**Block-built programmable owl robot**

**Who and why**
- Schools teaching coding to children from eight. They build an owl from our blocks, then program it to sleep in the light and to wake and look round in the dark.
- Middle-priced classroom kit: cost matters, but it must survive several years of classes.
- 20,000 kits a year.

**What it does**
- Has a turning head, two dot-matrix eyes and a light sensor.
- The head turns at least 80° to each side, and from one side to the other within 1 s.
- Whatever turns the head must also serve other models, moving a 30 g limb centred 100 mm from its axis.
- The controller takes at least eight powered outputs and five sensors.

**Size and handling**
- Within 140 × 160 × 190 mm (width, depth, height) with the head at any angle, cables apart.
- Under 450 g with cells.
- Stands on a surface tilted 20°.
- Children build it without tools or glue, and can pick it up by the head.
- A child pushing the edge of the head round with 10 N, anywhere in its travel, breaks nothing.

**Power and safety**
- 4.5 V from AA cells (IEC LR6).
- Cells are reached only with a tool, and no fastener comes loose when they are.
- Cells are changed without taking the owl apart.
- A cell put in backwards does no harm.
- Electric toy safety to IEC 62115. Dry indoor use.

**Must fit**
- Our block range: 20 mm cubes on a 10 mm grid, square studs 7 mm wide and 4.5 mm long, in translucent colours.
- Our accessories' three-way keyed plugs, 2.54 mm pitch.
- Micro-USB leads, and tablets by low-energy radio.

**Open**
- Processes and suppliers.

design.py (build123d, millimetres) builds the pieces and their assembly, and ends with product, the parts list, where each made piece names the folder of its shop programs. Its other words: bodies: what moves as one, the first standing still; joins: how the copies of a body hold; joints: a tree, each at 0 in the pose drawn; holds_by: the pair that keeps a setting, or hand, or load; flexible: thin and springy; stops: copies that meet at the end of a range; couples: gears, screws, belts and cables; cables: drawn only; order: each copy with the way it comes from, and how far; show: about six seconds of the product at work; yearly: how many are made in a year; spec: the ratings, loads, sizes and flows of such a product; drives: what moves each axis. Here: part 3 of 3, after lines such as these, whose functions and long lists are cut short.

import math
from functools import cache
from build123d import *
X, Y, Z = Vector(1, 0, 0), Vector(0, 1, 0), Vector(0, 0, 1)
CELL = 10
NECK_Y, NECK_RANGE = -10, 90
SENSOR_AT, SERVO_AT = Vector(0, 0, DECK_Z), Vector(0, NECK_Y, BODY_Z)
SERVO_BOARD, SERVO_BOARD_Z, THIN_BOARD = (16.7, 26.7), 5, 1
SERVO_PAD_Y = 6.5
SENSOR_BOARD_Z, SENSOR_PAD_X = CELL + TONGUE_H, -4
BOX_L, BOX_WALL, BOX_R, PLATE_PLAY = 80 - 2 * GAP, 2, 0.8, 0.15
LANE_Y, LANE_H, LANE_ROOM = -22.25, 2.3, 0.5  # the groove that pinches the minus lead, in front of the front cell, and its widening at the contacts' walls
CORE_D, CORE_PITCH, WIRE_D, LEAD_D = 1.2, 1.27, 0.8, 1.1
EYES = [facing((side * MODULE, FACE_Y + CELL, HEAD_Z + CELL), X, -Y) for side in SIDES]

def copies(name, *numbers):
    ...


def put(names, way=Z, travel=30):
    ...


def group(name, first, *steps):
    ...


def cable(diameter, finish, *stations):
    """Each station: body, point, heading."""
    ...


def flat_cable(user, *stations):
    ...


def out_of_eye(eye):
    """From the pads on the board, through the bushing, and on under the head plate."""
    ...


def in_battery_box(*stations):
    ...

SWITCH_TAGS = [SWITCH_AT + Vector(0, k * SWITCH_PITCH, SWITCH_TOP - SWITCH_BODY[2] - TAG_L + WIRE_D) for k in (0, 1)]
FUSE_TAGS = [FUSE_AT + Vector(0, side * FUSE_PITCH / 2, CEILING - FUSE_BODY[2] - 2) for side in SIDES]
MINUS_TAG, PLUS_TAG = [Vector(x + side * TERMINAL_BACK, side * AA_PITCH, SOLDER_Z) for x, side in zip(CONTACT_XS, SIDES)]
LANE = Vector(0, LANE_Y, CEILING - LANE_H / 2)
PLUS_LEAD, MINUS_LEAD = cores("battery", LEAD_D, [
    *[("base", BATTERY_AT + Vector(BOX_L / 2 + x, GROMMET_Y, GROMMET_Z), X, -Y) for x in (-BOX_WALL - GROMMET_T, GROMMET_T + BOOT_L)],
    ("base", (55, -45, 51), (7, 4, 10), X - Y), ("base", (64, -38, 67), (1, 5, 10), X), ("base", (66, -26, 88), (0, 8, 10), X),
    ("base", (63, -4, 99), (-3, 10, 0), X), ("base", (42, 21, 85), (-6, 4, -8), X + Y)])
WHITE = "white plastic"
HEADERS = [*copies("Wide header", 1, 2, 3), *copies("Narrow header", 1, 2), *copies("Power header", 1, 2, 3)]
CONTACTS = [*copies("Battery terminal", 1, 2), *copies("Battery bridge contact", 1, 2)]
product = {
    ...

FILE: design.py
    # Rails: VBAT, 4.5 V and 1.1 A, from three AA cells through the slide switch (the only stop) and the fuse, by the twin lead to the controller;
    #   3V3, 0.3 A, from the controller's regulator.
    # Output ports carry VBAT, input ports 3V3; the battery's plug fits its own port only.
    # Motor (0.6 A stalled): the servo board's bridge, on its own tags. Potentiometer: the servo board, on its own pins.
    # Servo board (0.7 A) and eyes (40 mA each): signal, VBAT and ground, each by a flat cable. Light sensor: its level, 3V3 and ground, by a flat cable.
    # A transistor at the controller's inlet keeps a reversed battery from all of them.
    "cables": [
        *flat_cable("servo", *[("base", SERVO_AT + Vector(0, y, SERVO_BOARD_Z - CORE_D / 2), Y, X) for y in (SERVO_PAD_Y, 14)],
                    ("base", (0, 28, 108), Y, X), ("base", (-3, 46, 88), (-1, 1, -10), X + Y)),
        *flat_cable("left eye", *out_of_eye(EYES[0]), ("head", (-20, 14, 145), (1, 10, 0), X), ("base", (8, 58, 138), (10, 6, -6), X - Y), ("base", (8, 70, 108), (-8, -3, -8), X - Y),
                    ("base", (-18, 45, 86), (-4, -5, -7), X), ("base", (-19, 32, 69), (2, -6, -10), X + Y)),
        *flat_cable("right eye", *out_of_eye(EYES[1]), ("head", (24, 13, 145), (6, 10, 0), X - Y), ("base", (59, 30, 155), (1, 1, 10), -Y), ("base", (33, 38, 169), (-10, 3, 0), -Y),
                    ("base", (13, 48, 146), (-4, 2, -10), -Y), ("base", (7, 52, 120), (-2, 1, -10), X - Y), ("base", (3, 52, 95), (-1, -1, -10), X), ("base", (0, 48, 75), (-1, -2, -10), X + Y)),
        *flat_cable("sensor", ("base", SENSOR_AT + Vector(SENSOR_PAD_X, 0, SENSOR_BOARD_Z), -Z, Y), ("base", (SENSOR_PAD_X, 0, 24), -Z, Y), ("base", (-44, 0, 5), -X, Y),
                    ("base", (-60, 2, 19), Z, Y), ("base", (-54, -2, 43), (1, 0, 10), Y), ("base", (-55, -2, 76), Z, Y), ("base", (-46, 6, 85), (8, 8, 0), Y - X),
                    ("base", (-31, 22, 75), (4, 5, -8), Y - X)),
        cable(WIRE_D, "red plastic", *in_battery_box((PLUS_TAG, X), (FUSE_TAGS[1], X * 2 + Z - Y))),
        cable(WIRE_D, "red plastic", *in_battery_box((FUSE_TAGS[0], -X), (Vector(28.8, 1.5, 7.8), -Y), (Vector(28.7, -4.2, 7.6), -Y), (SWITCH_TAGS[1], X * 2 - Y - Z / 2))),
        cable(LEAD_D, WHITE, *in_battery_box((SWITCH_TAGS[0], X - Y)), *PLUS_LEAD),
        cable(LEAD_D, WHITE, *in_battery_box((MINUS_TAG, -X), (Vector(-35, -18.5, 11.5), Z * 4 - Y * 3), (LANE - X * 30.5, X), (LANE + X * 23.5, X),
                                             (Vector(28.8, LANE_Y, 12), -Z), (Vector(28.8, -18.6, 8), Y), (Vector(32.2, -15.3, 7.4), X)), *MINUS_LEAD),
    ],
    "order": [
        {"group": "motor", "steps": [{"put": ["Motor-1", "Motor shaft-1"]}, put("Motor pinion-1")]},
        group("servo bottom", "Servo bottom-1", put("Idler shaft-1")),
        group("servo", "Servo case-1", put("@motor", -Z, 40), put(copies("Gear pin", 1, 2)), put("First gear-1"), put("Second gear-1"), put("Third gear-1"),
              put("Clutch wheel-1"), put("Output shaft-1"), put("Servo cover-1"), put(copies("Servo screw", 1, 2, 3, 4)),
              put(["Potentiometer-1", "Potentiometer shaft-1"], -Z, 40), put("Servo board-1", -Z), put("@servo bottom", -Z), put(copies("Servo screw", 5, 6, 7, 8), -Z),
              put("Rotor block-1"), put("Servo screw-9"), put("Rotor block-2", -Z), put("Servo screw-10", -Z)),
        *[group(f"eye back {n}", f"Eye back-{n}", put(f"Cable bushing-{n}", -Y)) for n in (1, 2)],
        *[group(f"eye {n}", f"Eye front-{n}", put(f"Eye baffle-{n}", Y), put(f"Eye board-{n}", Y), put(f"@eye back {n}", Y)) for n in (1, 2)],
        group("sensor", "Sensor base-1", put("Cable bushing-3"), put("Light sensor board-1"), put("Sensor window cap-1")),
        group("main board", "Controller board-1", put(HEADERS)),
        group("controller", "Controller top-1", put("Key mat-1", -Z), put("@main board", -Z), put("Controller bottom-1", -Z), put(copies("Box screw", 1, 2, 3, 4), -Z)),
        group("door", "Battery door-1", put(copies("Door screw", 1, 2), -Z)),
        group("battery box", "Battery case-1", put(copies("Door insert", 1, 2), -Z), put(["Power switch-1", "Power switch lever-1"], -Z), put("Fuse-1", -Z), put(CONTACTS, -Z),
              put("Grommet-1", -Z), put("Wiring cover-1", -Z), put(copies("Switch screw", 1, 2, 3), -Z), put("Switch slider-1"), put(copies("Cell", 1, 2, 3), -Z), put("@door", -Z)),
        group("left tower", "Brace wedge-1", put("White cube-1", X), put("Blue half block D-1")),
        group("right tower", "Brace wedge-2", put("White cube-2", -X), put("@sensor", -X), put("Blue half block D-2")),
        group("perch", "Blue half block D-3", put("Blue half block C-1", -X), put("Blue half block B-1", -X), put("Blue half block B-2", X), put("Blue half block A-1", X),
              put(copies("Orange half block B", 1, 2))),
        group("left back", "Red cube-5", put("Red cube-7", Y), put("Tail wedge-1", Y), put("Belly wedge-1", -Y)),
        group("left wing", "Red cube-3", put("Red cube-1", -Y), put("Shoulder wedge-1", Y)),
        group("left flank", "@left back", put("@left wing")),
        group("right back", "Red cube-6", put("Red cube-8", Y), put("Tail wedge-2", Y)),
        group("right wing", "Red cube-4", put("Red cube-2", -Y), put("Shoulder wedge-2", Y), put("Belly wedge-2", -Z), put("Orange half block B-3", -X)),
        group("right flank", "@right back", put("@right wing", Z, 50)),
        group("body", "@servo", put("Orange half block C-1", -Y), put("@left flank", -X), put("@right flank", X, 50)),
        group("left ear", "Ear wedge-1", put("Ear wedge-2", (Z - X).normalized())),
        group("right ear", "Ear wedge-3", put("Ear wedge-4", (Z + X).normalized())),
        group("left cheek", "Orange half block D-1", put("Orange half block B-4", Y), put("@eye 1", -Y), put("@left ear", -X)),
        group("right cheek", "Orange half block D-2", put("@eye 2", -Y), put("@right ear", X)),
        group("head", "Violet half block A-1", put("Red cube-9", -Y), put("Beak wedge-1", -Y), put("Orange half block C-2", Y), put("Orange half block B-5", X),
              put("@left cheek", -X), put("@right cheek", X)),
        {"put": copies("Green cube", 1, 2, 3, 4)}, put(copies("Grid frame", 1, 2)), put("@controller"), put("@left tower"), put("@right tower"),
        put("@perch"), put("@body"), put("@head"),
        {"put": ["@battery box"], "path": [list(Z * CELL), list(-Y * BOX_L)]},  # it comes off alone for a change of cells
        put(["Battery plug-1", *copies("Cable plug", 1, 3)], Z, 15), put(copies("Cable plug", 2, 4), Z, 15),
    ],
    "show": [
        {"light": True, "seconds": 0.7}, {"move": {"neck": -72}, "seconds": 1.2}, {"move": {"neck": NECK_RANGE}, "seconds": 2},
        {"move": {"neck": -30}, "seconds": 1.4}, {"move": {"neck": 0}, "seconds": 0.7},
    ],
    "spec": {"size": [115, 130, 170], "grams": 370, "volts": 4.5},
}
